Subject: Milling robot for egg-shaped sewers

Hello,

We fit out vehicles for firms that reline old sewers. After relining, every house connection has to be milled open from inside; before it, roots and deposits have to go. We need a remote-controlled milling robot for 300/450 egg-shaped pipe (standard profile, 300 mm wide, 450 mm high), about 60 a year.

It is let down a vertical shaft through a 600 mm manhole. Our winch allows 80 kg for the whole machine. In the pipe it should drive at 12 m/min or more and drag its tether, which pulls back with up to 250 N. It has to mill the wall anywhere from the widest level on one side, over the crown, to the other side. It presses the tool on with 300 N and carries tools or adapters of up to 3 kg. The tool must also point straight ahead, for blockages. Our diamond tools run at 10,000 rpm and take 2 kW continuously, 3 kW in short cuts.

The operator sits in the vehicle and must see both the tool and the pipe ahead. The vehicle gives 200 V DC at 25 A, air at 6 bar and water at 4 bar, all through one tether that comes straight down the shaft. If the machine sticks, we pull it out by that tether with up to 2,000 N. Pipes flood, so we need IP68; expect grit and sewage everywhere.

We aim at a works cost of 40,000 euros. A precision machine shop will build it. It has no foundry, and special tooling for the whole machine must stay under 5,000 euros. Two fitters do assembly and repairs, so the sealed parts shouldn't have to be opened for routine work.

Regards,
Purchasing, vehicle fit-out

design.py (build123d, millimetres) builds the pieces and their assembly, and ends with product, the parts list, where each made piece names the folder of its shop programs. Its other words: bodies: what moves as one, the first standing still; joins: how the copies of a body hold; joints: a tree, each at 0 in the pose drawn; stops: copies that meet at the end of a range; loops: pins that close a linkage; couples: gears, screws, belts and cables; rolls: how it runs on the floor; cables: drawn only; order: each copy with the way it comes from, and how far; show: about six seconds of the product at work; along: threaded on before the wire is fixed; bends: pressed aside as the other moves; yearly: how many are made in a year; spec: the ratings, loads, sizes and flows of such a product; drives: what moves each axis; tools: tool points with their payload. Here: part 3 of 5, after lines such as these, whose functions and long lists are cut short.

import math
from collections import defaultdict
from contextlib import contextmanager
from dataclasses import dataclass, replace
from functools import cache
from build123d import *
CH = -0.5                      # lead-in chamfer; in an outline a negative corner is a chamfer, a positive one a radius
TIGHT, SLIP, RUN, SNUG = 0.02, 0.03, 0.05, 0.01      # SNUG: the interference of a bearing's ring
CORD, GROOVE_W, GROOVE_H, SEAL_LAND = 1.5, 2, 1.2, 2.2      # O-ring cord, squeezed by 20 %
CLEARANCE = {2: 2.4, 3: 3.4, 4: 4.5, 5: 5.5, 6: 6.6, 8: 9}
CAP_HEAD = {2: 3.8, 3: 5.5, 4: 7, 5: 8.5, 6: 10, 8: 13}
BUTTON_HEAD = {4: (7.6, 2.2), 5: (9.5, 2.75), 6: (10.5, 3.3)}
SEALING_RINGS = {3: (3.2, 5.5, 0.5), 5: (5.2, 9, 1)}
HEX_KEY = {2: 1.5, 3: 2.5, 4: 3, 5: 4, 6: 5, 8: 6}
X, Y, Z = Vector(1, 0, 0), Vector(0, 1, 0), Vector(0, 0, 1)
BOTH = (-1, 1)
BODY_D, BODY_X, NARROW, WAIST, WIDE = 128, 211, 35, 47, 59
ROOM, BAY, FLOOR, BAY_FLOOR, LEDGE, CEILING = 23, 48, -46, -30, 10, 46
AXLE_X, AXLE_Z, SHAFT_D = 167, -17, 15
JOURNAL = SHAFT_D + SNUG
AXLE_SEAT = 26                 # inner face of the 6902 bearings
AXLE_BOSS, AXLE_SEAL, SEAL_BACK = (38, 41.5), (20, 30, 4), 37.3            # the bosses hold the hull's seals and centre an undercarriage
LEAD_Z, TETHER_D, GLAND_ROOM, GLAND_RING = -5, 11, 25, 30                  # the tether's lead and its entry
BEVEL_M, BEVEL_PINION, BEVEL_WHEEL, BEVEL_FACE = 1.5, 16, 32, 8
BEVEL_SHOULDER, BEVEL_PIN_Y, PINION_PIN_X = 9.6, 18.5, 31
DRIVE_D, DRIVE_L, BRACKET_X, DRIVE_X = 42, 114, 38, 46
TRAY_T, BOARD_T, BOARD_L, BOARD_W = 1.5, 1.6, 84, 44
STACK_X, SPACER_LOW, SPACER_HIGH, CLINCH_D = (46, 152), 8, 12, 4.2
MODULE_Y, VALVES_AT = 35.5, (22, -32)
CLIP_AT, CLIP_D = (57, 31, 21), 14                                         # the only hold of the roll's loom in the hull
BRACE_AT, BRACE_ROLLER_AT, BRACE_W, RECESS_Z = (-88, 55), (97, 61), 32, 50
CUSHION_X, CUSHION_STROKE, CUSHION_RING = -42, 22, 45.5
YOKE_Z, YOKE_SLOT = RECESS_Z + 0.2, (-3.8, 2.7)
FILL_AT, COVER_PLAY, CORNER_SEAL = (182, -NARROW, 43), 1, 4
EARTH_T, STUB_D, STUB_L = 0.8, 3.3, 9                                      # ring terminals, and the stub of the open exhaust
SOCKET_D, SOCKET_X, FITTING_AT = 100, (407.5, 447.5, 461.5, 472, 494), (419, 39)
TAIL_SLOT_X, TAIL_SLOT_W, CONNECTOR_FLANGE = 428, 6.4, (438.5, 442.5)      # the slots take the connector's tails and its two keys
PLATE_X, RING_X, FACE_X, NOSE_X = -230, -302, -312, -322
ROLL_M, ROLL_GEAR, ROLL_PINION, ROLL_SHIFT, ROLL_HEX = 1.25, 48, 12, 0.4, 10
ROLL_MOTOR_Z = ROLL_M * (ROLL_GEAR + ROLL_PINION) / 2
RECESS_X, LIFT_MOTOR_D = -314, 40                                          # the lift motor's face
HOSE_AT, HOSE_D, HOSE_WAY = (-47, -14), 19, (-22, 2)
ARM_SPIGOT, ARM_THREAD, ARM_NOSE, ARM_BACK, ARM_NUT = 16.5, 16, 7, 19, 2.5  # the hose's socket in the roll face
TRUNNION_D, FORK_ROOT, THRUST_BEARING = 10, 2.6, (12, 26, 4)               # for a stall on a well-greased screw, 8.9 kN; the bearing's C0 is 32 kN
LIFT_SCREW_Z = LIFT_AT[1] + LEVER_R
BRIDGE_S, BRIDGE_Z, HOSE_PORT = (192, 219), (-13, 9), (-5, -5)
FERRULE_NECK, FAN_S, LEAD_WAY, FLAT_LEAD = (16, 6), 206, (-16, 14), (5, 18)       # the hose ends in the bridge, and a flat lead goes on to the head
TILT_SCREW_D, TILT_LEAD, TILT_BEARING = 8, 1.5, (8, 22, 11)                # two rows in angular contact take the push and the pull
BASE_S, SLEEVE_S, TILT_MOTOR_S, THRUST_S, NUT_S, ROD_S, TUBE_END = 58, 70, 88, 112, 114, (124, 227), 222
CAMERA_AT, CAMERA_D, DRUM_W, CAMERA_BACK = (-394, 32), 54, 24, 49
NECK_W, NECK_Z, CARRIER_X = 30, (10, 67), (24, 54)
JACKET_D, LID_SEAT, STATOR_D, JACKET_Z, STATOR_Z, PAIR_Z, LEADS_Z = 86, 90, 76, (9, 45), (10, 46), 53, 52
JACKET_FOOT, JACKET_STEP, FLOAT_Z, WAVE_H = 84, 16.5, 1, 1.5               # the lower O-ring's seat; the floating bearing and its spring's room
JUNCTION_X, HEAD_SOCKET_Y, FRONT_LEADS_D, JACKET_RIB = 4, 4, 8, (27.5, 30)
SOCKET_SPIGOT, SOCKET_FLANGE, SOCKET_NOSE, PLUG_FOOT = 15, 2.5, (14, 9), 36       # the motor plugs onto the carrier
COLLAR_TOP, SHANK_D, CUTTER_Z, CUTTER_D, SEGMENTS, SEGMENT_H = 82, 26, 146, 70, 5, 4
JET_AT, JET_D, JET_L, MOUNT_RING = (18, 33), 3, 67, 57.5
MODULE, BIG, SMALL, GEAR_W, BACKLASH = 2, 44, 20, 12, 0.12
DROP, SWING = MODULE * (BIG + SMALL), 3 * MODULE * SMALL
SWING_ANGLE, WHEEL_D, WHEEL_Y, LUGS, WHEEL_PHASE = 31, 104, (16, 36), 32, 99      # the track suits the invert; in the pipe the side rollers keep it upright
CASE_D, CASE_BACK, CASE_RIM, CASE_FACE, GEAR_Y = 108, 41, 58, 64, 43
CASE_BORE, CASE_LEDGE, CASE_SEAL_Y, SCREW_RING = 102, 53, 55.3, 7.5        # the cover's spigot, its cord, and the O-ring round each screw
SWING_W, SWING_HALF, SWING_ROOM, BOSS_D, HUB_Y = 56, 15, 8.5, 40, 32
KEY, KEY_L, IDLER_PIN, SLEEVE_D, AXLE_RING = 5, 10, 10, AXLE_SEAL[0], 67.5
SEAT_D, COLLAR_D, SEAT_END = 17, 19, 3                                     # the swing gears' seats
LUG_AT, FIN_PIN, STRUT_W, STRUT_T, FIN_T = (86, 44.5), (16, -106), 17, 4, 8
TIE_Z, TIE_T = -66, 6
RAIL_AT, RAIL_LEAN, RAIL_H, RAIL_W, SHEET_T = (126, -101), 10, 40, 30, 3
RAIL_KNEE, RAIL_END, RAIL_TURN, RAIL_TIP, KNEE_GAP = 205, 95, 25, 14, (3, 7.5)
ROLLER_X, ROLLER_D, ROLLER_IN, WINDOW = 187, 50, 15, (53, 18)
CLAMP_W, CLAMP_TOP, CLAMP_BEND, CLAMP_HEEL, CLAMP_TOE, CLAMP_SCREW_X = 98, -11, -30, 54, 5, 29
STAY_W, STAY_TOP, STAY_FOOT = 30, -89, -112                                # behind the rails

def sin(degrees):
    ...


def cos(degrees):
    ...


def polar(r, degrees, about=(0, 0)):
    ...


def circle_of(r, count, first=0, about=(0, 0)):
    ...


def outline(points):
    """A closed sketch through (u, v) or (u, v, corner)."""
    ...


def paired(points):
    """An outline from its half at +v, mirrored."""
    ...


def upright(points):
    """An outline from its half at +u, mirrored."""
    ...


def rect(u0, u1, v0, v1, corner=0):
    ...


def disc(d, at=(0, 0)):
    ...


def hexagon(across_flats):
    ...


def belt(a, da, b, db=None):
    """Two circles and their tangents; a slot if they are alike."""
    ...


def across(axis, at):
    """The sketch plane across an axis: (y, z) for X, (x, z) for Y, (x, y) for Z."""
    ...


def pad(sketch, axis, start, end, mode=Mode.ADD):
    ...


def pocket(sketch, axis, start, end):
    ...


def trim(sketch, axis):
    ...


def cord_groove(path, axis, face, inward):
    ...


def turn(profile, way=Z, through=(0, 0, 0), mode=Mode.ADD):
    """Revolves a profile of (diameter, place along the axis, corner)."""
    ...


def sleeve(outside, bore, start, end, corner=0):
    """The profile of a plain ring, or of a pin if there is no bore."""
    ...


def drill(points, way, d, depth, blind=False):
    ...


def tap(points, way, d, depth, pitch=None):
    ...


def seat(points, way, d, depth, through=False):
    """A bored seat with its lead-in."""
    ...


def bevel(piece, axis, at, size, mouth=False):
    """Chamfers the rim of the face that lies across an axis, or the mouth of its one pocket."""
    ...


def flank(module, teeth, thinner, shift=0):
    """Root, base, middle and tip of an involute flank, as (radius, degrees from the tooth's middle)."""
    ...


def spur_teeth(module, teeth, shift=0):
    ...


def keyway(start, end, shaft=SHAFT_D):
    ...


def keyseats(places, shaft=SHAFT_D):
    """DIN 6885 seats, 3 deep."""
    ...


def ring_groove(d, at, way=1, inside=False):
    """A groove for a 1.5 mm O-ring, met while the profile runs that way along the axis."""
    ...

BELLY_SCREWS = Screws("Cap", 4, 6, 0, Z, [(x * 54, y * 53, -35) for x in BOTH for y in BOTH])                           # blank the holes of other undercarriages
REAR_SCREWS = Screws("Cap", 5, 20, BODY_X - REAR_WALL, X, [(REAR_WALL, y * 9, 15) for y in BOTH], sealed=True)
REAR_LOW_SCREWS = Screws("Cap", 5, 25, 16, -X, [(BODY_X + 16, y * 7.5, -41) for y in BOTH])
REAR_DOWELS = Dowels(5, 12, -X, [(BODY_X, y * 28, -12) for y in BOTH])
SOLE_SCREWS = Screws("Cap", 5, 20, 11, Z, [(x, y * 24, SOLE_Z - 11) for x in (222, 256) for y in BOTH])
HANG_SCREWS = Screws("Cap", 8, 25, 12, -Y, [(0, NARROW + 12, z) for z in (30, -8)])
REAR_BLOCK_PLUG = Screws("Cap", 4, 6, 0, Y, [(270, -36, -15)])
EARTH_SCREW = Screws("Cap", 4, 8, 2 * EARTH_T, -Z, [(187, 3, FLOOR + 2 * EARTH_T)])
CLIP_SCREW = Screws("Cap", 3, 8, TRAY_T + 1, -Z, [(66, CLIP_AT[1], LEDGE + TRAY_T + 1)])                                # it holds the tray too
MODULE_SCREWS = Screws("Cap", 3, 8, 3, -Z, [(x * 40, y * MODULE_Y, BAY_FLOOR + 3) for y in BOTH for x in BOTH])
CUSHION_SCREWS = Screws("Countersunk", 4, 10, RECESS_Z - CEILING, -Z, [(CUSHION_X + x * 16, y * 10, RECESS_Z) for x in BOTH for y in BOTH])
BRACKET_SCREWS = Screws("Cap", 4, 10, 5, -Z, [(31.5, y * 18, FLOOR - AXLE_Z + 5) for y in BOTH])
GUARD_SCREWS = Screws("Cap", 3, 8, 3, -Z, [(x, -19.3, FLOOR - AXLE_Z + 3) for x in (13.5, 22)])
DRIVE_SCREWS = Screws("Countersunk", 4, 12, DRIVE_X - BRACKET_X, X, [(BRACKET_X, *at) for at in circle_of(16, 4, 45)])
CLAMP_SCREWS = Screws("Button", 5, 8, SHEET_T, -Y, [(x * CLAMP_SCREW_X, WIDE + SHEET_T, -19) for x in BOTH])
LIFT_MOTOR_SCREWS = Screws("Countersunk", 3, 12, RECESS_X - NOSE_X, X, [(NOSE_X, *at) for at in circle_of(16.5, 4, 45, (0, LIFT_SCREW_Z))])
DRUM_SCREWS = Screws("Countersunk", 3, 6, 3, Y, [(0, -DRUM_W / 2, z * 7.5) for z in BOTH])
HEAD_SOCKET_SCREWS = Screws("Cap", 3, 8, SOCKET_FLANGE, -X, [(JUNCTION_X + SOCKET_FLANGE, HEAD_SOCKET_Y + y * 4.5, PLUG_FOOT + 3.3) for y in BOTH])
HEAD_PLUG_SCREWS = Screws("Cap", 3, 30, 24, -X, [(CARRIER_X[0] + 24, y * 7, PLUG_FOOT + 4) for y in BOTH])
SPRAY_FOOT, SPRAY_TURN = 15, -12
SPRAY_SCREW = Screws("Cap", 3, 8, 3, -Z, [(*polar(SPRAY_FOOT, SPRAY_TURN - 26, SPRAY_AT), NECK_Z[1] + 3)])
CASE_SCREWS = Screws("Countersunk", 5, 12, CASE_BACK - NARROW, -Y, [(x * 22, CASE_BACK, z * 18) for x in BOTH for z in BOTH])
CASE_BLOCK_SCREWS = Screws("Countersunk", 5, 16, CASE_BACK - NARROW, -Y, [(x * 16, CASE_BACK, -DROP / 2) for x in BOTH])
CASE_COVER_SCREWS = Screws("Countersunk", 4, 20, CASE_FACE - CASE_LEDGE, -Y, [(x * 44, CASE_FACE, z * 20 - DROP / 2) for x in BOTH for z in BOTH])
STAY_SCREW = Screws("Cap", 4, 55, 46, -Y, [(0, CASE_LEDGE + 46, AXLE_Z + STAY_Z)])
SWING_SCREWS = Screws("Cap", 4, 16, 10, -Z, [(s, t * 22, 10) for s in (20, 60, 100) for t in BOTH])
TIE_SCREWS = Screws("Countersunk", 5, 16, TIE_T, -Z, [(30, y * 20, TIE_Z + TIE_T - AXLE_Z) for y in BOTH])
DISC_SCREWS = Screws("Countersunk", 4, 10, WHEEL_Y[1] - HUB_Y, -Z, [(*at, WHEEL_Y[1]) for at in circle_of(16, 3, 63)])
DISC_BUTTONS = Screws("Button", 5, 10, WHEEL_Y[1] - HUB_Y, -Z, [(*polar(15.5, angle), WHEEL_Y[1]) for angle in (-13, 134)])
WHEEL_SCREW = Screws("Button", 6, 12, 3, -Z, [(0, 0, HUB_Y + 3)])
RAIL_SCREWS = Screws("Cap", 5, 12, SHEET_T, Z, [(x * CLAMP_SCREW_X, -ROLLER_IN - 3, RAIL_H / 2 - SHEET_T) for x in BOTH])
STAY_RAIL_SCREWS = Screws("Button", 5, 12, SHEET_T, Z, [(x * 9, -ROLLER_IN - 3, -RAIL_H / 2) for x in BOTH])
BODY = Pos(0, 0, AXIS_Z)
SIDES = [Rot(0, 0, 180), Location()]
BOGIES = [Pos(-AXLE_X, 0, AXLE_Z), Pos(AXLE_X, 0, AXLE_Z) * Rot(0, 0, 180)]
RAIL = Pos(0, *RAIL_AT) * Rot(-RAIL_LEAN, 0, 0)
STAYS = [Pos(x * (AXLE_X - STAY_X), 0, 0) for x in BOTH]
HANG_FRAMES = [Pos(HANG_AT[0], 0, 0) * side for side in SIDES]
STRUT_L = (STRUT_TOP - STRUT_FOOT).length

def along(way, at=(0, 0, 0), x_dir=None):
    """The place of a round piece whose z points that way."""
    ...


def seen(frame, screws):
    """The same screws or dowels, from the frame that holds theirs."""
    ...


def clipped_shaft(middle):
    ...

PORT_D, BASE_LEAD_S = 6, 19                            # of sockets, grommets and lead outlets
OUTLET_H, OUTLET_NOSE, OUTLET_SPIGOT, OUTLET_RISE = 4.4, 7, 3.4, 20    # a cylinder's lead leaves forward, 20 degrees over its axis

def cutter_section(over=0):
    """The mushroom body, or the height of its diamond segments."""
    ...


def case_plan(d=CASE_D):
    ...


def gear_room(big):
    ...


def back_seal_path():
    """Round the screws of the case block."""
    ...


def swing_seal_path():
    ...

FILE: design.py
def make_drop_case():
    with BuildPart() as case:
        pad(case_plan(), Y, NARROW, CASE_RIM)
        pocket(case_plan(CASE_BORE), Y, CASE_LEDGE, CASE_RIM)
        bevel(case, Y, CASE_RIM, 0.8, mouth=True)
        pocket(gear_room(96), Y, CASE_BACK, CASE_LEDGE)
        cord_groove(disc(AXLE_RING), Y, NARROW, 1)                                     # round the axle and the four screws
        cord_groove(back_seal_path(), Y, NARROW, 1)
        seat([(0, CASE_BACK, 0)], -Y, AXLE_BOSS[0], CASE_BACK - NARROW, through=True)
        seat([(0, CASE_BACK, -DROP)], -Y, BOSS_D, CASE_BACK - NARROW, through=True)
        seat([(0, CASE_BACK, -DROP / 2)], -Y, IDLER_PIN - TIGHT, CASE_BACK - NARROW)
        CASE_SCREWS.clear()
        CASE_BLOCK_SCREWS.clear()
        CASE_COVER_SCREWS.tap()
        drill(CASE_COVER_SCREWS.mouths, -Y, SCREW_RING + CORD, GROOVE_H)
    return case.part


def make_case_cover():
    """Its cord seals sideways in the case's bore, so the squeeze doesn't hang on the four screws in the middle."""
    with BuildPart() as cover:
        pad(case_plan(), Y, CASE_RIM, CASE_FACE)
        bevel(cover, Y, CASE_FACE, 4.5)
        pad(case_plan(CASE_BORE - 2 * RUN), Y, CASE_LEDGE, CASE_RIM)
        bevel(cover, Y, CASE_LEDGE, -CH)
        pocket(case_plan(CASE_D) - case_plan(CASE_BORE - 2 * GROOVE_H), Y, CASE_SEAL_Y - GROOVE_W / 2, CASE_SEAL_Y + GROOVE_W / 2)
        pocket(gear_room(94), Y, CASE_LEDGE, CASE_RIM)
        seat([(0, CASE_RIM, -DROP / 2)], Y, IDLER_PIN + SLIP, 2.5)
        drill([(0, CASE_RIM, z) for z in (0, -DROP)], Y, 18, 1.5)                      # for the shafts' ends
        CASE_COVER_SCREWS.clear()
    return cover.part


def make_case_block():
    with BuildPart() as block:
        pad(rect(-28, 40, -DROP / 2 - 12, TIE_Z - AXLE_Z, -2), Y, -NARROW, NARROW)
        for side in SIDES:
            seen(side, CASE_BLOCK_SCREWS).tap()
        TIE_SCREWS.tap()
    return block.part


def make_drop_gear():
    with BuildPart() as gear:
        pad(spur_teeth(MODULE, BIG), Z, GEAR_Y, GEAR_Y + GEAR_W)
        seat([(0, 0, GEAR_Y)], Z, JOURNAL + TIGHT, GEAR_W, through=True)
        keyway(GEAR_Y, GEAR_Y + GEAR_W)
    return gear.part


def make_swing_gear():
    with BuildPart() as gear:
        pad(spur_teeth(MODULE, SMALL), Z, -GEAR_W / 2, GEAR_W / 2)
        seat([(0, 0, -GEAR_W / 2)], Z, SEAT_D, GEAR_W, through=True)
        keyway(-GEAR_W / 2, GEAR_W / 2, SEAT_D)
    return gear.part


def make_idler_gear():
    with BuildPart() as gear:
        pad(spur_teeth(MODULE, SMALL), Z, -GEAR_W / 2, GEAR_W / 2)
        seat([(0, 0, -GEAR_W / 2)], Z, 14 - TIGHT, GEAR_W, through=True)
    return gear.part


def gear_seat(shoulder):
    """Between two bearings: the gear passes journal and lead freely, finds its key, and is pressed against the collar."""
    tight, lead = SEAT_D + SLIP, SEAT_D - 0.2
    return [(JOURNAL, -shoulder), (COLLAR_D, -shoulder, CH), (COLLAR_D, -GEAR_W / 2, -0.3), (tight, -GEAR_W / 2), (tight, SEAT_END), (lead, SEAT_END + 0.5),
            (lead, shoulder, -0.3), (JOURNAL, shoulder)]


def make_cross_shaft():
    with BuildPart() as shaft:
        turn(clipped_shaft(gear_seat(AXLE_SEAT)))
        keyseats([side * (GEAR_Y + GEAR_W / 2) for side in BOTH])
        keyseats([0], SEAT_D)
    return shaft.part


WHEEL_KEY_Y = HUB_Y - KEY_L / 2 - 1


def make_wheel_shaft():
    with BuildPart() as shaft:
        turn([(0, -HUB_Y), (JOURNAL, -HUB_Y, CH), *gear_seat(SWING_ROOM), (JOURNAL, HUB_Y, CH), (0, HUB_Y)])
        keyseats([side * WHEEL_KEY_Y for side in BOTH])
        keyseats([0], SEAT_D)
        for side in BOTH:
            tap([(0, 0, side * HUB_Y)], -Z * side, 6, 10.5)
    return shaft.part


def swing_half(side):
    """One half of a swing arm: x from the cross shaft to the wheels, z across."""
    way, stations = Z * side, [(k * SWING / 3, 0) for k in range(4)]
    pad(belt((0, 0), SWING_W, (SWING, 0)), Z, 0, side * SWING_HALF)
    pad(outline([(LUG_AT[0] - 22, 0), (LUG_AT[0] - 22, SWING_W / 2), (LUG_AT[0] - 14, SWING_W / 2, 6), (LUG_AT[0] - 8, LUG_AT[1] + 9, 8),
                 (LUG_AT[0] + 8, LUG_AT[1] + 9, 8), (LUG_AT[0] + 14, SWING_W / 2, 6), (LUG_AT[0] + 22, SWING_W / 2), (LUG_AT[0] + 22, 0)]), Z, 0, side * FIN_T / 2)
    turn([(0, SWING_HALF), (48, SWING_HALF), (48, NARROW - 0.1, CH), (BOSS_D - RUN, NARROW - 0.1), *ring_groove(BOSS_D - RUN, NARROW + 2.5), (BOSS_D - RUN, CASE_BACK, CH), (0, CASE_BACK)], way)
    turn([(0, SWING_HALF), (36, SWING_HALF), (36, 20, CH), (0, 20)], way, (SWING, 0, 0))
    pocket(disc(47, stations[0]) + [disc(47, at) for at in stations[1:]], Z, 0, side * SWING_ROOM)
    seat([way * CASE_BACK], -way, 28 - SNUG, CASE_BACK - AXLE_SEAT)
    drill([way * CASE_BACK], -way, 24, CASE_BACK)
    seat([(SWING, 0, side * SWING_ROOM)], way, 28 - SNUG, 7)
    seat([(SWING, 0, side * 20)], -way, 23, 4.5)
    seat([(*at, side * SWING_ROOM) for at in stations[1:3]], way, IDLER_PIN + (SLIP if side > 0 else -TIGHT), 4.5 if side > 0 else 4)
    drill([(*LUG_AT, 0)], way, 8.1, FIN_T / 2)


def make_swing_case():
    with BuildPart() as case:
        swing_half(-1)
        cord_groove(swing_seal_path(), Z, 0, -1)
        SWING_SCREWS.tap()
    return case.part


def make_swing_lid():
    with BuildPart() as lid:
        swing_half(1)
        SWING_SCREWS.clear(sunk=5.5)
    return lid.part


def make_wheel_hub():
    with BuildPart() as hub:
        turn([(37, WHEEL_Y[0], CH), (52, WHEEL_Y[0]), (52, WHEEL_Y[0] + 6), (66, WHEEL_Y[0] + 6), (66, HUB_Y - 4), (52, HUB_Y - 4), (52, HUB_Y),
              (JOURNAL + TIGHT, HUB_Y, CH), (JOURNAL + TIGHT, 20.5, CH), (37, 20.5)])   # its rib lies in the rubber
        keyway(WHEEL_Y[0], HUB_Y)
        DISC_SCREWS.tap()
        DISC_BUTTONS.tap()
    return hub.part


def make_wheel_disc():
    with BuildPart() as wheel:
        turn([(0, HUB_Y), (51.6, HUB_Y), (51.6, WHEEL_Y[1], CH), (17, WHEEL_Y[1]), (17, HUB_Y + WHEEL_SCREW.grip), (0, HUB_Y + WHEEL_SCREW.grip)])
        for screws in (DISC_SCREWS, DISC_BUTTONS, WHEEL_SCREW):
            screws.clear()
    return wheel.part


def tyre_section():
    inner, outer = WHEEL_Y
    return [(52, inner), (WHEEL_D, inner, 1), (WHEEL_D, outer - 6), (WHEEL_D - 3, outer - 1.5), (WHEEL_D - 13, outer), (52, outer)]


def tread_slots():
    return [Rot(0, 0, 360 * (k + 0.5) / LUGS - WHEEL_PHASE) * rect(WHEEL_D / 2 - 6, WHEEL_D / 2 + 1, -1.1, 1.1) for k in range(LUGS)]


def make_tyre():
    with BuildPart() as tyre:
        turn(tyre_section())
        turn(sleeve(66, 0, WHEEL_Y[0] + 6, HUB_Y - 4), mode=Mode.SUBTRACT)
        pocket(tread_slots(), Z, *WHEEL_Y)
    return tyre.part


def make_tie_plate():
    with BuildPart() as plate:
        pad(rect(22 - AXLE_X, AXLE_X - 22, 0.5 - NARROW, NARROW - 0.5, 3), Z, TIE_Z, TIE_Z + TIE_T)
        pocket([rect(x * 40 - 10.1, x * 40 + 10.1, -FIN_T / 2 - 0.1, FIN_T / 2 + 0.1) for x in BOTH], Z, TIE_Z, TIE_Z + TIE_T)      # for the fin's tabs
        for bogie in BOGIES:
            seen(bogie, TIE_SCREWS).clear()
    return plate.part


def make_tie_fin():
    x, z = FIN_PIN
    with BuildPart() as fin:
        pad(upright([(30, TIE_Z), (30, TIE_Z + 5), (50, TIE_Z + 5), (50, TIE_Z), (68, TIE_Z), (68, -90, 9), (42, -90, 8), (x + 10, z - 12, 8)]), Y, -FIN_T / 2, FIN_T / 2)
        drill([(side * x, -FIN_T / 2, z) for side in BOTH], Y, 8.1, FIN_T)
    return fin.part


def make_strut():
    with BuildPart() as strut:
        pad(belt((0, 0), STRUT_W, (STRUT_L, 0)), Z, 0, STRUT_T)
        pocket([disc(8.2, (s, 0)) for s in (0, STRUT_L)], Z, 0, STRUT_T)
    return strut.part


def make_strut_pin():
    grip = FIN_T / 2 + STRUT_T
    with BuildPart() as pin:
        turn([(0, -grip - 3), (8, -grip - 3, CH), (8, -grip - 0.95), (6, -grip - 0.95), (6, -grip - 0.2), (8, -grip - 0.2), (8, grip), (16, grip), (16, grip + 3, CH), (0, grip + 3)])
    return pin.part


def make_side_rail():
    """y outward from the web's face, z up."""
    t, half, (root_gap, edge_gap) = SHEET_T, RAIL_H / 2, KNEE_GAP
    channel = outline([(-RAIL_W, half), (0, half, 2 * t), (0, -half, 2 * t), (-RAIL_W, -half), (-RAIL_W, t - half), (-t, t - half, t), (-t, half - t, t), (-RAIL_W, half - t)])
    knee = Pos(RAIL_KNEE, 0) * Rot(0, 0, -RAIL_TURN)
    with BuildPart() as end:
        pad(channel, X, root_gap, RAIL_END)
        trim(outline([(root_gap, 0), (root_gap, -2 * t), (edge_gap, -RAIL_W), (50, -RAIL_W), (RAIL_END, -RAIL_TIP), (RAIL_END, 0)]), Z)
    with BuildPart() as rail:
        pad(channel, X, 0, RAIL_KNEE - root_gap)
        trim(outline([(0, 0), (0, -RAIL_W), (RAIL_KNEE - edge_gap, -RAIL_W), (RAIL_KNEE - root_gap, -2 * t), (RAIL_KNEE - root_gap, 0)]), Z)
        add(knee * end.part)
        beyond = [tuple((knee * Pos(root_gap, y)).position)[:2] for y in (0, -t)]
        inside = RAIL_KNEE - t * sin(RAIL_TURN / 2) / cos(RAIL_TURN / 2)
        pad(outline([(RAIL_KNEE - root_gap, 0), (RAIL_KNEE, 0, 2 * t), *beyond, (inside, -t, t), (RAIL_KNEE - root_gap, -t)]), Z, 2 * t - half, half - 2 * t)
        past = ROLLER_X + WINDOW[0] / 2 - RAIL_KNEE
        pocket(outline([(ROLLER_X - WINDOW[0] / 2, 5), (ROLLER_X - WINDOW[0] / 2, -12), *(tuple((knee * Pos(past, y)).position)[:2] for y in (-8, 5))]), Z, -WINDOW[1] / 2, WINDOW[1] / 2)
        drill([(ROLLER_X, -ROLLER_IN, half)], -Z, 8.5, RAIL_H)
        RAIL_SCREWS.clear()
        drill([(x, y, -half) for x, y, _ in RAIL_SCREWS.points], Z, 10, t)             # for the screws and their driver
        seen(STAYS[1], STAY_RAIL_SCREWS).clear()
        mirror(about=Plane.YZ)
    return rail.part


def make_knee_plate():
    """Welded inside a flange, across the notch that the knee needs."""
    knee, mitre = Pos(RAIL_KNEE, 0) * Rot(0, 0, -RAIL_TURN), sin(RAIL_TURN / 2) / cos(RAIL_TURN / 2)
    near, far = ([(ROLLER_X - 11, y, 2), (RAIL_KNEE + y * mitre, y, 3), (*tuple((knee * Pos(25, y)).position)[:2], 2)] for y in (-7, 2 - RAIL_W))
    with BuildPart() as plate:
        pad(outline(near + far[::-1]) - disc(9, (ROLLER_X, -ROLLER_IN)), Z, -SHEET_T / 2, SHEET_T / 2)
    return plate.part


def clamp_line():
    """The clamp plate's face that lies on the housing and on the rail, as (y, z)."""
    heel, toe = ((RAIL * Pos(0, -inward, RAIL_H / 2)).position for inward in (CLAMP_HEEL, CLAMP_TOE))
    return [Vector(WIDE, CLAMP_TOP), Vector(WIDE, CLAMP_BEND), Vector(heel.Y, heel.Z), Vector(toe.Y, toe.Z)]


def make_clamp_plate():
    t, line = SHEET_T, clamp_line()
    normals = [Z.cross((b - a).normalized()) for a, b in zip(line, line[1:])]
    mitres = [normals[0], *((a + b) / (1 + a.dot(b)) for a, b in zip(normals, normals[1:])), normals[-1]]
    under = [(p.X, p.Y, r) for p, r in zip(line, (0, 2 * t, 2 * t, 0))]
    over = [(*tuple(p + m * t)[:2], r) for p, m, r in zip(line, mitres, (0, t, t, 0))]
    with BuildPart() as plate:
        pad(outline(under + over[::-1]), X, -CLAMP_W / 2, CLAMP_W / 2)
        CLAMP_SCREWS.clear()
        seen(RAIL, RAIL_SCREWS).tap_through(t)
    return plate.part


def make_rail_stay():
    """It takes a roller's load from the rail's web straight into the drop case."""
    inside = SHEET_T - RAIL_H / 2
    edge, heel, tip = (tuple((RAIL * Pos(0, y, z)).position)[1:] for y, z in ((-RAIL_W - 2, inside), (-SHEET_T, inside), (-SHEET_T, 10)))
    with BuildPart() as stay:
        pad(outline([(CASE_FACE, STAY_FOOT), edge, (*heel, -3.5), (*tip, -2), (CASE_FACE, STAY_TOP)]), X, -STAY_W / 2, STAY_W / 2)
        STAY_SCREW.clear(sunk=30)
        seen(RAIL, STAY_RAIL_SCREWS).tap()
    return stay.part


def make_guide_roller():
    hub = RAIL_H / 2 - 2 * SHEET_T - 0.4
    with BuildPart() as roller:
        turn([(12.15, -hub, CH), (18, -hub, CH), (18, -7), (ROLLER_D, -7, 2), (ROLLER_D, 7, 2), (18, 7), (18, hub, CH), (12.15, hub, CH)])
    return roller.part


def make_roller_sleeve():
    with BuildPart() as tube:
        turn(sleeve(12, 8.2, 2 * SHEET_T - RAIL_H / 2, RAIL_H / 2 - 2 * SHEET_T, -0.3))
    return tube.part


# ================================================================ bought parts, to their catalogue sizes
BEARINGS = {"30-8": TILT_BEARING, "6001": (12, 28, 8), "6809": (45, 58, 7), "6814": (70, 90, 10), "6902": (15, 28, 7), "7903": (17, 30, 7)}
BANJO_Z = 3.5
CLIPS = {6: (12, 0.7), 12: (23, 1.3)}
ROLL_MOTOR_L, LIFT_MOTOR_L, TILT_MOTOR_L, PAN_MOTOR_L, TAIL_L, LEAD_PLUG_L = 105, 56, 66, 12, 27, 10


def make_screw(kind, d, length):
    key = HEX_KEY[d] if kind == "Cap" else HEX_KEY[d] * 0.8
    shank = [(0, -length), (d, -length, -0.1 * d)]
    with BuildPart() as screw:
        if kind == "Cap":
            top = d
            turn(shank + [(d, 0), (CAP_HEAD[d], 0), (CAP_HEAD[d], top, -0.1 * d), (0, top)])
        elif kind == "Button":
            wide, top = BUTTON_HEAD[d]
            turn(shank + [(d, 0), (wide, 0), (wide, 0.15 * top), (0.8 * wide, 0.8 * top, d / 2), (0.5 * wide, top), (0, top)])
        elif kind == "Countersunk":
            top = 0
            turn(shank + [(d, -0.62 * d), (2.24 * d, 0), (0, 0)])
        else:
            top, key = 0, d / 2
            turn(shank + [(d, 0), (0, 0)])
        pocket(hexagon(key), Z, top - 0.45 * d, top)
    return screw.part


def make_shoulder_screw():
    with BuildPart() as screw:
        turn([(0, -25), (6, -25, CH), (6, -16), (8, -16), (8, 0), (13, 0), (13, 4.5, -1), (0, 4.5)])
        pocket(hexagon(4), Z, 1.5, 4.5)
    return screw.part


def make_screw_plug():
    with BuildPart() as plug:
        turn(sleeve(8, 0, -3.4, 0, -0.3))
        pocket(rect(-4, 4, -0.5, 0.5), Z, -1, 0)
    return plug.part


def make_roller_bolt():
    with BuildPart() as bolt:
        turn([(0, -50), (8, -50, CH), (8, 0), (15, 0, -0.8), (15, 5.3, -0.8), (0, 5.3)])
        trim(hexagon(13), Z)
    return bolt.part


def make_nut(d, flats, high):
    with BuildPart() as nut:
        pad(hexagon(flats) - disc(d), Z, 0, high)
    return nut.part


def make_ring(bore, outside, width):
    """Pins, washers, bushes, spacers, windows and lamps."""
    with BuildPart() as ring:
        turn(sleeve(outside, bore, 0, width))
    return ring.part


def make_bearing(size, inner):
    bore, outside, width = BEARINGS[size]
    with BuildPart() as ring:
        turn(sleeve(bore + 0.32 * (outside - bore), bore, 0, width) if inner else sleeve(outside, bore + 0.36 * (outside - bore), 0, width))
    return ring.part


def make_floating_bearing(size, inner):
    """Only its balls hold the sliding ring along the axis, so they are drawn, as a ridge on the inner ring."""
    bore, outside, width = BEARINGS[size]
    land, race = (bore + part * (outside - bore) + (0 if inner else 2 * RUN) for part in (0.5, 0.75))
    half = width / 4 + (0 if inner else SLIP)
    with BuildPart() as ring:
        turn([(bore if inner else outside, 0), (land, 0), (land, width / 2 - half), (race, width / 2 - half), (race, width / 2 + half), (land, width / 2 + half), (land, width), (bore if inner else outside, width)])
    return ring.part


def make_thrust_bearing(inner):
    """The housing's washer lies on z = 0; the cage and the shaft's washer are drawn as one."""
    bore, outside, width = THRUST_BEARING
    with BuildPart() as ring:
        turn(sleeve(outside - 0.4, bore + SLIP, 1, width) if inner else sleeve(outside, bore + 0.3, 0, 1))
    return ring.part

def make_lip_seal(bore, outside, width):
    with BuildPart() as seal:
        turn([(outside, 0), (outside, width), (outside - 2, width), (outside - 2, 1), (bore + 3, 1), (bore + 3, width - 0.5), (bore, width - 1.2), (bore + 1.6, 0)])
    return seal.part


def make_duo_seal(bore, outside, width):
    """One lip faces the hull's gas, the other the water; grease lies between them."""
    middle = width / 2
    half = [(outside, middle), (outside - 2, middle), (outside - 2, 0.6), (bore + 4, 0.6), (bore + 4, middle - 0.3), (bore, middle - 1.2), (bore + 1.6, 0.3)]
    with BuildPart() as seal:
        turn([(d, middle + z) for d, z in half] + [(d, middle - z) for d, z in reversed(half)])
    return seal.part


def make_o_ring(bore):
    with BuildPart() as ring:
        Torus((bore + CORD) / 2, CORD / 2)
    return ring.part


def make_cord(path, axis, face, inward, within=None):
    wire = across(axis, face + inward * (GROOVE_H - CORD / 2)) * path.outer_wire()
    with BuildPart() as cord:
        sweep(Plane(wire @ 0, z_dir=wire % 0) * disc(CORD), wire)
        if within:
            trim(within, axis)
    return cord.part


def make_corner_seal():
    """It fills the end of the cover cord's groove, where housing, cover and plate meet, and bonds the two cords."""
    with BuildPart() as seal:
        pad(rect(0, CORNER_SEAL, -GROOVE_W / 2, GROOVE_W / 2), Z, -GROOVE_H, 0)
    return seal.part


def make_key():
    with BuildPart() as key:
        pad(belt((0, (KEY - KEY_L) / 2), KEY, (0, (KEY_L - KEY) / 2)), X, SHAFT_D / 2 - 3, SHAFT_D / 2 - 3 + KEY)
    return key.part


def make_clip(groove):
    outside, thick = CLIPS[groove]
    with BuildPart() as clip:
        pad(disc(outside) - disc(groove) - outline([(0, 0.42 * groove), (-0.3 * groove, 0.42 * groove), (-outside, 0.7 * groove),
                                                     (-outside, -0.7 * groove), (-0.3 * groove, -0.42 * groove), (0, -0.42 * groove)]), Z, 0, thick)
    return clip.part


def make_gearmotor(d, length, pilot, shaft, screws, frame):
    """Its face on z = 0, the body below."""
    with BuildPart() as motor:
        turn([(0, -length), (d - 4, -length, -1), (d - 4, -0.88 * length), (d - 1, -0.88 * length), (d - 1, -0.45 * length), (d, -0.45 * length), (d, 0, -0.3),
              (pilot[0], 0), pilot, (shaft + 0.1, pilot[1]), (shaft + 0.1, -0.2 * length), (0, -0.2 * length)])
        seen(frame.inverse(), screws).tap_through(screws.length - screws.grip + 2)
    return motor.part


def make_output_shaft(d, inside, length, end=None, flat_from=0):
    """The turning part of a gearmotor; end is the section of its flat or tang."""
    with BuildPart() as shaft:
        turn([(0, -inside), (d, -inside), (d, length, -0.3), (0, length)])
        if end:
            pocket(disc(2 * d) - end, Z, flat_from, length)
    return shaft.part


def make_roll_output():
    """The gearhead's hollow output."""
    with BuildPart() as output:
        turn(sleeve(16, 0, -0.2 * ROLL_MOTOR_L, 2))
        pocket(hexagon(ROLL_HEX), Z, -14, 2)
    return output.part


def make_lift_motor():
    with BuildPart() as motor:
        add(make_gearmotor(LIFT_MOTOR_D, LIFT_MOTOR_L - 12, (22, 1), 8, LIFT_MOTOR_SCREWS, LIFT_MOTOR))
        turn(sleeve(22, 0, -LIFT_MOTOR_L, 12 - LIFT_MOTOR_L))                          # its encoder
    return motor.part


def make_grommet():
    """Its bore is 0.5 under the tube that it grips."""
    with BuildPart() as grommet:
        turn([(3.5, -8), (PORT_D, -8, CH), (PORT_D, 0), (PORT_D + 1, 0), (PORT_D + 1, 1, CH), (3.5, 1)])
    return grommet.part


def make_potting(bore, lanes, length):
    with BuildPart() as potting:
        pad(disc(bore) - [disc(d, at) for d, *at in lanes], X, -length, 0)
    return potting.part


def make_lead_outlet():
    """Moulded onto the lead, which leaves along x."""
    with BuildPart() as outlet:
        turn([(0, -OUTLET_SPIGOT), (PORT_D - RUN, -OUTLET_SPIGOT, CH), (PORT_D - RUN, 0), (PORT_D + 2, 0), (PORT_D + 2, OUTLET_H, CH), (0, OUTLET_H)])
        turn(sleeve(4, 0, 0, OUTLET_NOSE), X, (0, 0, OUTLET_H / 2))
    return outlet.part


def make_clinch_nut():
    with BuildPart() as nut:
        turn([(3, -0.9), (CLINCH_D, -0.9), (CLINCH_D, 0), (6.3, 0), (6.3, 1.5), (3, 1.5)])
    return nut.part


def make_wave_spring():
    """It is drawn 0.2 into the bearing's outer ring, which it presses up."""
    thick, rise = 0.3, WAVE_H + 0.2 - 0.3
    crests = [(-15, 0), (-12, 0), (-3, rise), (3, rise), (12, 0), (15, 0)]
    with BuildPart() as spring:
        pad(outline(crests + [(x, z + thick) for x, z in reversed(crests)]), Y, -15, 15)
        trim(disc(27.4) - disc(22), Z)
    return spring.part


def make_earth_lug():
    with BuildPart() as lug:
        pad(belt((0, 0), 8, (8, 0), 4.4), Z, 0, EARTH_T)
        turn(sleeve(4.4, 2.6, 0.4, 8), Z, (8, 0, 0))
        drill([(0, 0, 0)], Z, 4.3, EARTH_T)
    return lug.part


def make_travel_shaft():
    with BuildPart() as shaft:
        add(make_output_shaft(10, 0.2 * DRIVE_L, DRIVE_X - 19))
        drill([(10, 0, DRIVE_X - PINION_PIN_X)], -X, 4, 20)
    return shaft.part


def make_pan_motor():
    floor = 3 - DRUM_W / 2
    with BuildPart() as motor:
        turn([(9.1, floor), (21, floor), (21, floor + PAN_MOTOR_L, CH), (0, floor + PAN_MOTOR_L), (0, floor + 8), (9.1, floor + 8)], Y)
        DRUM_SCREWS.tap_through(5)
    return motor.part


def make_pan_hub():
    with BuildPart() as hub:
        pad(disc(9), Z, 1, DRUM_W / 2 - 3.1)
        pocket(disc(6) & rect(-4, 2.4, -4, 4), Z, 4, DRUM_W)
    return hub.part


def make_bevel_gear(teeth, mate, hub, back, bore, pin_at):
    """A stock bevel gear, with its cone's apex at the origin."""
    cone = math.degrees(math.atan2(teeth, mate))
    heel = Vector(BEVEL_M * teeth / 2, 0, BEVEL_M * mate / 2)
    toe, outward, virtual = 1 - BEVEL_FACE / heel.length, Vector(cos(cone), 0, -sin(cone)), teeth / cos(cone)
    side = [polar(r, angle, (-BEVEL_M * virtual / 2, 0)) for r, angle in flank(BEVEL_M, virtual, 0.2)]
    side[0] = (side[0][0] - 0.6, side[0][1])
    section = [heel + outward * u + Y * v * way for way in BOTH for u, v in side[::-way]]
    root = heel - outward * 1.25 * BEVEL_M
    rim = root - outward
    with BuildPart() as gear:
        turn([(bore, root.Z * toe), (2 * root.X * toe, root.Z * toe), (2 * root.X, root.Z), (2 * rim.X, rim.Z), (hub, rim.Z), (hub, back, -0.3), (bore, back)])
        tooth = Solid.make_loft([Wire.make_polygon([p * scale for p in section]) for scale in (0.99, toe + 0.01)], ruled=True)
        with PolarLocations(0, teeth):
            add(tooth)
        drill([(hub, 0, pin_at)], -X, 4, 2 * hub)
    return gear.part


def make_stator():
    bottom, top = STATOR_Z
    with BuildPart() as stator:
        turn([(48, bottom, 2), (STATOR_D - 3, bottom, 2), (STATOR_D - 3, bottom + 4), (STATOR_D, bottom + 4), (STATOR_D, top - 5), (STATOR_D - 3, top - 5),
              (STATOR_D - 3, top, 2), (48, top, 2), (48, top - 5), (44, top - 5), (44, bottom + 4), (48, bottom + 4)])
    return stator.part


def make_cushion():
    bottom = CEILING - 40
    with BuildPart() as cushion:
        turn([(0, bottom), (50, bottom, -1), (50, CEILING, CH), (16, CEILING), (16, RECESS_Z - 0.2), (10.1, RECESS_Z - 0.2), (10.1, bottom + 7 + CUSHION_STROKE),
              (45, bottom + 7 + CUSHION_STROKE), (45, bottom + 3), (0, bottom + 3)], Z, (CUSHION_X, 0, 0))
        CUSHION_SCREWS.tap_through(8)
        cord_groove(disc(CUSHION_RING, (CUSHION_X, 0)), Z, CEILING, -1)
    return cushion.part


def make_cushion_piston():
    bottom = CEILING - 37
    with BuildPart() as piston:
        turn([(0, bottom), (44.9, bottom), (44.9, bottom + 4), (10, bottom + 4), (10, YOKE_Z, -0.3), (0, YOKE_Z)], Z, (CUSHION_X, 0, 0))
        drill([(CUSHION_X, 0, YOKE_Z)], -Z, 6, 12)
    return piston.part


def make_module(body, ears, width, height):
    """A potted unit on a foot with two ears."""
    with BuildPart() as module:
        pad(rect(-ears - 4, ears + 4, -width / 2, width / 2, 3) - [disc(CLEARANCE[3], (x * ears, 0)) for x in BOTH], Z, 0, 3)
        pad(rect(-body / 2, body / 2, -width / 2, width / 2, 2), Z, 3, height)
        pad([rect(x * body / 4 - 5, x * body / 4 + 5, -4, 4) for x in BOTH], Z, height, height + 8)      # its sockets
    return module.part


def make_high_standoff():
    with BuildPart() as standoff:
        pad(hexagon(5.5), Z, 0, SPACER_HIGH)
        turn([(0, -6), (3, -6, -0.3), (3, 0), (0, 0)])
        drill([(0, 0, SPACER_HIGH)], -Z, 3, 6)
    return standoff.part


def make_banjo():
    """M5, with a barb for 4 mm tube along x."""
    with BuildPart() as banjo:
        turn([(0, -4), (5, -4, CH), (5, 0), (7, 0), (7, 6.5, CH), (0, 6.5)])
        turn([(0, 0), (2.8, 0), (2.8, 7), (3.4, 7), (2.6, 10), (0, 10)], X, (0, 0, BANJO_Z))
        drill([(0, 0, BANJO_Z + 1.2)], -Z, 2.5, 9)
        drill([(0, 0, BANJO_Z)], X, 2, 10)
    return banjo.part


def make_fill_valve():
    with BuildPart() as valve:
        turn([(0, -8), (5, -8, CH), (5, 0), (6.5, 0), (6.5, 3.5, CH), (0, 3.5)])       # with its cap on
        pocket(hexagon(2.5), Z, 2, 3.5)
    return valve.part


def make_elbow(tube):
    """A push-in elbow, M5; the tube leaves along x."""
    d = tube + 4
    with BuildPart() as elbow:
        turn([(0, -4), (5, -4, CH), (5, 0), (7, 0), (7, d / 2 + 1), (0, d / 2 + 1)])
        turn([(0, -4.5), (d, -4.5, 3), (d, 14, CH), (tube, 14), (tube, 5), (0, 5)], X, (0, 0, d / 2 + 0.5))
        drill([(0, 0, d / 2 + 0.5)], -Z, 2, d + 4)
        drill([(-1, 0, d / 2 + 0.5)], X, 2.5, 6)
    return elbow.part


def make_push_in(tube):
    """A straight push-in fitting, M5."""
    with BuildPart() as fitting:
        turn([(2, -4), (5, -4, CH), (5, 0), (tube + 4, 0), (tube + 4, 13, CH), (tube + 2, 13), (tube + 2, 14), (tube + 4, 14), (tube + 4, 15), (tube, 15), (tube, 4), (2, 4)])
    return fitting.part


def make_spray_elbow():
    """It swivels on its hollow bolt; the foot keeps its aim."""
    toe = polar(SPRAY_FOOT, -26)
    with BuildPart() as elbow:
        turn([(0, -4), (5, -4, CH), (5, 0), (12, 0), (12, 19, 4), (0, 19)])
        pad(belt((0, 0), 14, toe, 10) - disc(CLEARANCE[3], toe), Z, 0, SPRAY_SCREW.grip)
        turn(sleeve(11, 0, 0, 9), -X, (0, 0, 13))
        drill([(0, 0, 13)], -Z, 2.5, 17)
        drill([(1.5, 0, 13)], -X, 2.5, 10.5)
    return elbow.part


def make_tool_spray():
    with BuildPart() as spray:
        turn([(2.5, 9), (9, 9), (9, 13), (7, 13), (7, 32, CH), (2.5, 32)], -X, (0, 0, 13))
    return spray.part


def make_arm_socket():
    """It comes from behind the face. Its pigtails turn inside its moulded back and leave along x, which the drum's pocket keeps from turning."""
    wall = RECESS_X - NOSE_X
    with BuildPart() as socket:
        turn([(0, -wall), (ARM_SPIGOT - RUN, -wall), *ring_groove(ARM_SPIGOT - RUN, -wall / 2), (ARM_SPIGOT - RUN, -0.5), (ARM_THREAD, -0.5), (ARM_THREAD, ARM_NOSE, CH), (0, ARM_NOSE)])
        pad(paired([(-ARM_BACK / 2, ARM_BACK / 2, ARM_BACK / 2), (ARM_BACK / 2, ARM_BACK / 2, 1)]), Z, -wall - 9.5, -wall)
    return socket.part


def make_hose_tail():
    """The plug at the hose's rear end; its union nut is drawn in one with it"""
    mouth = ARM_NUT + 0.2
    with BuildPart() as tail:
        turn([(0, ARM_NOSE), (ARM_THREAD, ARM_NOSE), (ARM_THREAD, mouth), (HOSE_D, mouth), (HOSE_D, TAIL_L, CH), (0, TAIL_L)])
        pad(hexagon(20) - disc(ARM_THREAD), Z, mouth, ARM_NOSE + 0.8)
    return tail.part


def make_hose_ferrule():
    """Crimped onto the hose's front end; in its moulded head the lines fan out into the flat lead, with the coolant tube beside it."""
    (neck, wall), rear = FERRULE_NECK, -BRIDGE_S[0]
    with BuildPart() as ferrule:
        turn([(0, rear - wall - 1), (neck, rear - wall - 1), (neck, rear + 0.1), (17, rear + 0.1), (17, rear + 7), (HOSE_D, rear + 7, CH), (HOSE_D, rear + TAIL_L, CH), (0, rear + TAIL_L)], X, (0, *HOSE_PORT))
        pad(Pos(*HOSE_PORT) * hexagon(20), X, rear + 0.1, rear + 4)
        pad(outline([(-FAN_S, LEAD_WAY[0]), (rear - wall - 0.1, LEAD_WAY[0], 4.2), (rear - wall - 0.1, LEAD_WAY[1], 4.2), (-FAN_S, LEAD_WAY[1])]), Z, BRIDGE_Z[0], HOSE_PORT[1] + neck / 2)
    return ferrule.part


def make_hose_clamp():
    with BuildPart() as clamp:
        turn(sleeve(HOSE_D + 1.4, HOSE_D, 0, 18))
        pad([disc(6.5, (12.4, y * 4)) for y in BOTH], Z, 0, 18)
        turn([(0, -17), (4, -17), (4, 7), (7, 7), (7, 12, CH), (0, 12)], Y, (12.9, 0, 9))
    return clamp.part


def make_gland(thread, stud, flats, length, lead):
    with BuildPart() as gland:
        turn([(lead, -stud), (thread, -stud, CH), (thread, 0), (flats - 0.5, 0), (flats - 0.5, 0.8 * length, 0.1 * flats), (0.7 * flats, length), (lead, length)])
        pad(hexagon(flats) & disc(1.1 * flats) - disc(lead), Z, 0, 0.25 * length)
    return gland.part


def make_lead_socket():
    with BuildPart() as socket:
        turn([(0, -5), (PORT_D, -5, CH), (PORT_D, 0), (5.5, 0), (5.5, 6, -0.3), (0, 6)])
        pad(hexagon(8) & disc(8.8), Z, 0, 2)
    return socket.part


def make_lead_plug():
    """Push-pull: it latches by itself, and a pull on its sleeve frees it."""
    with BuildPart() as plug:
        turn([(0, 6), (5.5, 6), (5.5, 2), (7.5, 2, -0.3), (7.5, 7), (4, LEAD_PLUG_L), (0, LEAD_PLUG_L)])
    return plug.part


def make_loom_clip():
    x, y, z = CLIP_AT
    with BuildPart() as clip:
        pad(disc(CLIP_D + 2.5, (y, z)) + rect(y - 3, y + 3, LEDGE + TRAY_T, z), X, x - 4, x + 4)
        pad(belt((x, y), 6, CLIP_SCREW.points[0][:2]), Z, LEDGE + TRAY_T, CLIP_SCREW.points[0][2])
        drill([(x - 4, y, z)], X, CLIP_D, 8)
        CLIP_SCREW.clear()
    return clip.part


def make_head_socket():
    """It is wired through its hole while the motor is open, and pushed home without turning."""
    (nose, reach), at, face = SOCKET_NOSE, (JUNCTION_X, HEAD_SOCKET_Y, LEADS_Z), JUNCTION_X + SOCKET_FLANGE
    with BuildPart() as socket:
        turn([(0, -8), (SOCKET_SPIGOT - RUN, -8, CH), *ring_groove(SOCKET_SPIGOT - RUN, -4), (SOCKET_SPIGOT - RUN, 0), (19, 0), (19, SOCKET_FLANGE), (nose - RUN, SOCKET_FLANGE),
              *ring_groove(nose - RUN, 5.5), (nose - RUN, reach, CH), (0, reach)], X, at)
        pad(rect(HEAD_SOCKET_Y - 8, HEAD_SOCKET_Y + 8, PLUG_FOOT, LEADS_Z, 3), X, JUNCTION_X, face)
        HEAD_SOCKET_SCREWS.clear()
    return socket.part


def make_head_plug():
    """It is fast to the carrier: the motor's dowels guide the socket into it, and its four screws draw it home. The flat lead leaves downward."""
    (nose, reach), back = SOCKET_NOSE, CARRIER_X[0] - JUNCTION_X
    with BuildPart() as plug:
        turn([(0, reach + 0.3), (nose, reach + 0.3), (nose, SOCKET_FLANGE + 0.3, CH), (19, SOCKET_FLANGE + 0.3, CH), (19, back), (0, back)], X, (JUNCTION_X, HEAD_SOCKET_Y, LEADS_Z))
        pad(rect(HOSE_PORT[0] - 9.3, 11, PLUG_FOOT, LEADS_Z - 4, 2), X, JUNCTION_X + reach + 0.5, CARRIER_X[0])
        HEAD_PLUG_SCREWS.tap_through(7.5)
    return plug.part


def make_connector():
    (flange, spigot), back = CONNECTOR_FLANGE, SOCKET_X[2]
    with BuildPart() as connector:
        turn([(0, flange - 14), (30, flange - 14, CH), (30, flange), (39.9, flange), (39.9, spigot), (32, spigot), (32, back + 22, CH), (27, back + 22), (27, back + 6), (0, back + 6)], X)
        pad(rect(-25, 25, 0.05 - TAIL_SLOT_W / 2, TAIL_SLOT_W / 2 - 0.05), X, flange, spigot)      # two keys against turning
        for side in BOTH:                                                              # barbed tails for air and water
            turn([(0, 14), (2.8, 14), (2.8, 19), (3.4, 19), (2.6, 22), (0, 22)], Y * side, (TAIL_SLOT_X + BANJO_Z, 0, 0))
        # Three power contacts, two coaxial ones and two couplings round the bus's pair and common, and the plug's key
        pad([disc(3.5, at) for at in circle_of(8.5, 7)] + [disc(1.2, at) for at in circle_of(2.5, 3)] + [rect(11.5, 14, -1.5, 1.5)], X, back + 6, back + 18)
    return connector.part


def make_water_jet():
    """A tube with a closed tip and a side port, which looks along x."""
    with BuildPart() as jet:
        turn([(2, 0), (JET_D, 0, -0.3), (JET_D, JET_L, 1), (0, JET_L), (0, JET_L - 1), (2, JET_L - 1)])
        drill([(0, 0, JET_L - 2.2)], X, 1, JET_D)
    return jet.part


def make_segment(start, end, width):
    with BuildPart() as segment:
        turn(cutter_section(SEGMENT_H))
        turn(cutter_section(), mode=Mode.SUBTRACT)
        trim(rect(start, end, -width / 2, width / 2), Z)
        trim(rect(-CUTTER_D, CUTTER_D, 1, 20), Y)
    return segment.part


def make_camera_module(lens, reach, side):
    with BuildPart() as module:
        turn(sleeve(lens, 0, -reach, 0))
        pad(rect(-side / 2, side / 2, -side / 2, side / 2, 1), Z, -reach - side / 2, -reach)
    return module.part


def make_wiper_lip():
    with BuildPart() as lip:
        pad(outline([(9.5, 27.5), (13, 27.5), (11.6, 23.4), (10.6, 23.9)]), Y, -11, 11)      # its edge lies 0.35 under the window's face
    return lip.part


# ================================================================ assembly, in its order
PLACES, BOUGHT, BODIES, JOINS, STEPS = defaultdict(list), {}, defaultdict(list), [], [[]]
JOINTS, COUPLES, LOOPS, STOPS, DRIVES = [], [], [], [], []
STANDARD = {"Cap": "ISO4762", "Countersunk": "ISO10642", "Button": "ISO7380", "Set": "ISO4026"}


def spot(frame, at=(0, 0, 0)):
    return [round(v, 4) for v in (frame * Pos(at)).position]


def heading(frame, way):
    return [round(v, 6) for v in (frame * Pos(way)).position - frame.position]


def way_in(frame, way, travel):
    return {"path": [heading(frame, move) for move in way]} if isinstance(way, list) else {"from": heading(frame, way), "travel": travel}


def record(piece, body, place):
    PLACES[piece].append(place)
    BODIES[body].append(f"{piece}-{len(PLACES[piece])}")
    return BODIES[body][-1]


def put(piece, body, place, way=Z, travel=60, **joined):
    """Fits one copy from a way in its own axes; press=, glue= and the like name what it is joined to."""
    copy = record(piece, body, place)
    STEPS[-1].append({"put": [copy]} | (way_in(place, way, travel) if STEPS[-1] else {}))
    JOINS.extend([copy, other, how] for how, other in joined.items())
    return copy


def put_together(parts, place, way=Z, travel=60):
    """Fits several copies, each (piece, body, place), in one step."""
    copies = [record(*part) for part in parts]
    STEPS[-1].append({"put": copies} | way_in(place, way, travel))
    return copies


@contextmanager
def aside(name, frame, way, travel=100):
    """What is put inside is built as a group, and then fitted."""
    STEPS.append([])
    yield
    steps = STEPS.pop()
    name = f"{name} {sum(map(len, PLACES.values()))}"
    STEPS[-1] += [{"group": name, "steps": steps}, {"put": ["@" + name]} | (way_in(frame, way, travel) if STEPS[-1] else {})]


def fasten(screws, body, frame, travel=None):
    BOUGHT[screws.name] = {"bought": f"{STANDARD[screws.kind]} M{screws.d}x{screws.length}", "finish": "stainless steel"}
    places = [frame * along(-screws.way, at) for at in screws.points]
    if screws.sealed:
        bore, outside, thick = SEALING_RINGS[screws.d]
        BOUGHT[f"Sealing ring {screws.d}"] = {"bought": f"soft metal sealing ring {bore}x{outside}x{thick}", "material": "aluminium", "finish": "aluminium"}
        put_together([(f"Sealing ring {screws.d}", body, place) for place in places], places[0], Z, 10)
        places = [place * Pos(0, 0, thick) for place in places]
    return put_together([(screws.name, body, place) for place in places], places[0], Z, travel or screws.length + 2)


def seal_threads(copies, into):
    """A bare thread that leads into a sealed room or line is set in anaerobic thread sealant, which is its thread lock too."""
    JOINS.extend([copy, into, "glue"] for copy in copies)


def pin(d, length, body, place, into, hardened=False, how="press"):
    """In a bought unit's shaft a pin is pushed in with retaining compound, which spares the unit the press."""
    name, standard = ("Hard dowel", "hardened stainless dowel ISO 8734 C1") if hardened else ("Dowel", "ISO2338")
    BOUGHT[f"{name} {d}x{length}"] = {"bought": f"{standard} {d}x{length}", "finish": "stainless steel"}
    return put(f"{name} {d}x{length}", body, place, Z, length + 2, **{how: into})


def earth(screw, body, frame, toward):
    place = frame * along(-screw.way, screw.mouths[0], x_dir=toward)
    put("Lock washer", body, place, Z, 12)                                             # its teeth bite the bare metal and the lug
    put("Earth lug", body, place * Pos(0, 0, EARTH_T), Z, 12)
    fasten(screw, body, frame)


def pour(piece, body, place, into):
    copy = record(piece, body, place)
    STEPS[-1].append({"put": [copy], "in_place": "poured"})
    JOINS.append([copy, into, "glue"])


def dowel(dowels, body, frame, into):
    for at in dowels.points:
        pin(dowels.d, dowels.length, body, frame * along(dowels.way, Vector(at) - dowels.way * dowels.length / 2), into, dowels.hardened)


def bearing(size, outer_body, inner_body, place, way=Z, seat=None, shaft=None):
    for ring in ("outer", "inner"):
        BOUGHT[f"Bearing {size} {ring}"] = {"bought": SPECIAL_BEARINGS.get(size, f"BEARING {size}"), "finish": "steel"}
    outer, inner = put_together([(f"Bearing {size} outer", outer_body, place), (f"Bearing {size} inner", inner_body, place)], place, way, 50)
    JOINS.extend([ring, on, "press"] for ring, on in ((outer, seat), (inner, shaft)) if on)
    return inner


def o_ring(d, body, place, inside=False):
    """In a groove of a shaft, or of a bore, of that diameter."""
    bore = round(d + 2 * (GROOVE_H - CORD) if inside else d - 2 * GROOVE_H, 1)
    BOUGHT[f"O-ring {bore:g}"] = {"bought": f"ORING {bore:g}x{CORD}", "material": "rubber NBR"}
    put(f"O-ring {bore:g}", body, place, Z, 70)


def face_ring(mean, body, face):
    """In a groove of that mean diameter, in the face that looks along z."""
    o_ring(mean - CORD + 2 * GROOVE_H, body, face * Pos(0, 0, CORD / 2 - GROOVE_H))


def lip_seal(sizes, body, place, way, into, kind="radial shaft seal"):
    name = "Seal " + "x".join(map(str, sizes))
    BOUGHT[name] = {"bought": f"{kind} {name[5:]}", "material": "rubber FKM", "finish": "black rubber"}
    put(name, body, place, way, 40, press=into)


def bush(sizes, body, place, way, into, material="acetal (POM)", travel=None):
    name = "Bush " + "x".join(map(str, sizes))
    BOUGHT[name] = {"bought": f"plain bearing bush {name[5:]}", "material": material, "finish": "bronze" if "bronze" in material else "dark grey plastic"}
    put(name, body, place, way, travel or sizes[2] + 2, press=into)


def clip(groove, body, place, lift, **more):
    BOUGHT[f"Clip {groove}"] = {"bought": f"DIN6799 {groove}", **more}
    put(f"Clip {groove}", body, place, [X * 1.5 * groove, Z * lift])


def key(body, shaft_place, at, shaft=SHAFT_D):
    put("Key", body, shaft_place * Pos((shaft - SHAFT_D) / 2, 0, at), X, 6)


def joint(kind, name, on, frame, axis, moves=None, **more):
    JOINTS.append({"name": name, "type": kind, "on": on, "moves": moves or name, "at": spot(frame), "axis": heading(frame, axis), **more})


def meshed(phase, teeth, mate, way):
    """The angle of a tooth of the gear that lies that way from one with a tooth at phase; the tooth nearest the top."""
    pitch = 360 / mate
    return 90 + (way + 180 + pitch / 2 - (phase - way) * teeth / mate - 90 + pitch / 2) % pitch - pitch / 2


def on_shaft(frame, at, phase, side=1):
    """The place of a gear or shaft across the robot, with its key at that angle."""
    return frame * along(Y * side, (at[0], 0, at[1]), x_dir=(cos(phase), 0, sin(phase)))


SPECIAL_BEARINGS = {"AXK1226": "needle roller thrust bearing AXK 1226 with two AS 1226 washers", "6809": "thin-section ball bearing 6809-2RS, matched pair",
                    "6001": "ball bearing 6001-2Z/C3", "6814": "thin-section ball bearing 6814-2RS", "7903": "spindle bearing 7903 C, matched pair",
                    "30-8": "double-row angular contact ball bearing 30/8-2RS, 8x22x11"}
SWING_STATIONS = [polar(SWING * (3 - k) / 3, -90 - SWING_ANGLE, (0, -DROP)) for k in range(4)]      # wheel, two idlers, cross shaft
PHASES = [WHEEL_PHASE]
for teeth, mate, way in [(SMALL, SMALL, 90 - SWING_ANGLE)] * 3 + [(BIG, SMALL, 90), (SMALL, BIG, 90)]:
    PHASES.append(meshed(PHASES[-1], teeth, mate, way))
ENDS, HANDS = ("front", "rear"), ("near", "far")
TRAVEL_MOTOR, ROLL_MOTOR = along(-X, (DRIVE_X, 0, 0)), along(-X, (-BODY_X, 0, ROLL_MOTOR_Z))
LIFT_MOTOR, TILT_MOTOR = along(-X, (RECESS_X, 0, LIFT_SCREW_Z)), Pos(0, 0, TILT_MOTOR_S)
ARM_SOCKET = along(-X, (NOSE_X, *HOSE_AT), (0, HOSE_WAY[0] - HOSE_AT[0], HOSE_WAY[1] - HOSE_AT[1]))


def build_tractor():
    housing = put("Housing", "frame", BODY)
    with aside("tail", BODY, X):
        block = put("Rear block", "frame", BODY)
        dowel(REAR_DOWELS, "frame", BODY, block)
        put("Rear sole", "frame", BODY, -Z)
        for screws in (SOLE_SCREWS, REAR_BLOCK_PLUG):
            fasten(screws, "frame", BODY)
        for frame in HANG_FRAMES:
            put("Hanging eye", "frame", BODY * frame, Y)
            fasten(HANG_SCREWS, "frame", BODY * frame)
        build_cable_joint()
        entry = BODY * along(-X, (BODY_X, 0, LEAD_Z))
        put("Cable gland", "frame", entry)                                             # tightened on the lead while a spanner has room
        face_ring(GLAND_RING, "frame", entry)
    fasten(REAR_SCREWS, "frame", BODY)
    fasten(REAR_LOW_SCREWS, "frame", BODY)
    fasten(BELLY_SCREWS, "frame", BODY)
    earth(EARTH_SCREW, "frame", BODY, Y)
    put("Converter", "frame", BODY * Pos(0, -MODULE_Y, BAY_FLOOR))
    put("Inverter", "frame", BODY * Pos(0, MODULE_Y, BAY_FLOOR))
    fasten(MODULE_SCREWS, "frame", BODY)
    for end, bogie in zip(ENDS, BOGIES):
        frame, axle_body, motor_body = BODY * bogie, f"{end} axle", f"{end} motor"
        shaft = on_shaft(frame, (0, 0), PHASES[5])
        wheel = put("Bevel wheel", axle_body, shaft, [Vector(heading(shaft.inverse(), Z * 80))])
        axle = put("Axle", axle_body, shaft, -Z, 120)
        pin(4, 26, axle_body, shaft * along(X, (-13, 0, BEVEL_PIN_Y)), axle, hardened=True)
        for side in BOTH:
            place = on_shaft(frame, (0, 0), PHASES[5], side)
            bearing("6902", "frame", axle_body, place * Pos(0, 0, AXLE_SEAT), Z, housing, axle)
            put("Seal sleeve", axle_body, place, Z, 30, press=axle)
            for lip in BOTH:                                                           # back to back: the inner lip holds the gas in, the outer one the water out
                lip_seal(AXLE_SEAL, "frame", place * along(Z * lip, (0, 0, SEAL_BACK)), Z * lip, housing, "radial shaft seal, pressure type for 5 bar,")
        angle = 2 * PHASES[5] + 180 / BEVEL_PINION
        spun = (0, cos(angle), sin(angle))
        with aside("travel drive", frame, [X * 10, Z * 80]):
            put("Motor bracket", "frame", frame)
            motor, output = put_together([("Travel motor", "frame", frame * TRAVEL_MOTOR), ("Travel motor shaft", motor_body, frame * along(-X, (DRIVE_X, 0, 0), spun))], frame, X)
            fasten(DRIVE_SCREWS, "frame", frame)
            pinion = put("Bevel pinion", motor_body, frame * along(X, x_dir=spun), -Z)
            pin(4, 18, motor_body, frame * along(X, x_dir=spun) * along(X, (-9, 0, PINION_PIN_X)), output, hardened=True, how="glue")        # gear and shaft are reamed together
        fasten(BRACKET_SCREWS, "frame", frame)
        put("Gear guard", "frame", frame, Z, 90)
        fasten(GUARD_SCREWS, "frame", frame)
        joint("hinge", axle_body, "frame", frame, Y)
        joint("hinge", motor_body, "frame", frame * TRAVEL_MOTOR, -Z)
        COUPLES.append({"follows": motor_body, "drive": axle_body, "ratio": -BEVEL_WHEEL / BEVEL_PINION, "between": [pinion, wheel]})
        DRIVES.append({"joint": f"{end} wheels", "by": [motor, output], "rated": 11, "peak": 16, "speed": 276})      # 0.217 N m x 86 x 0.61; 15 m/min
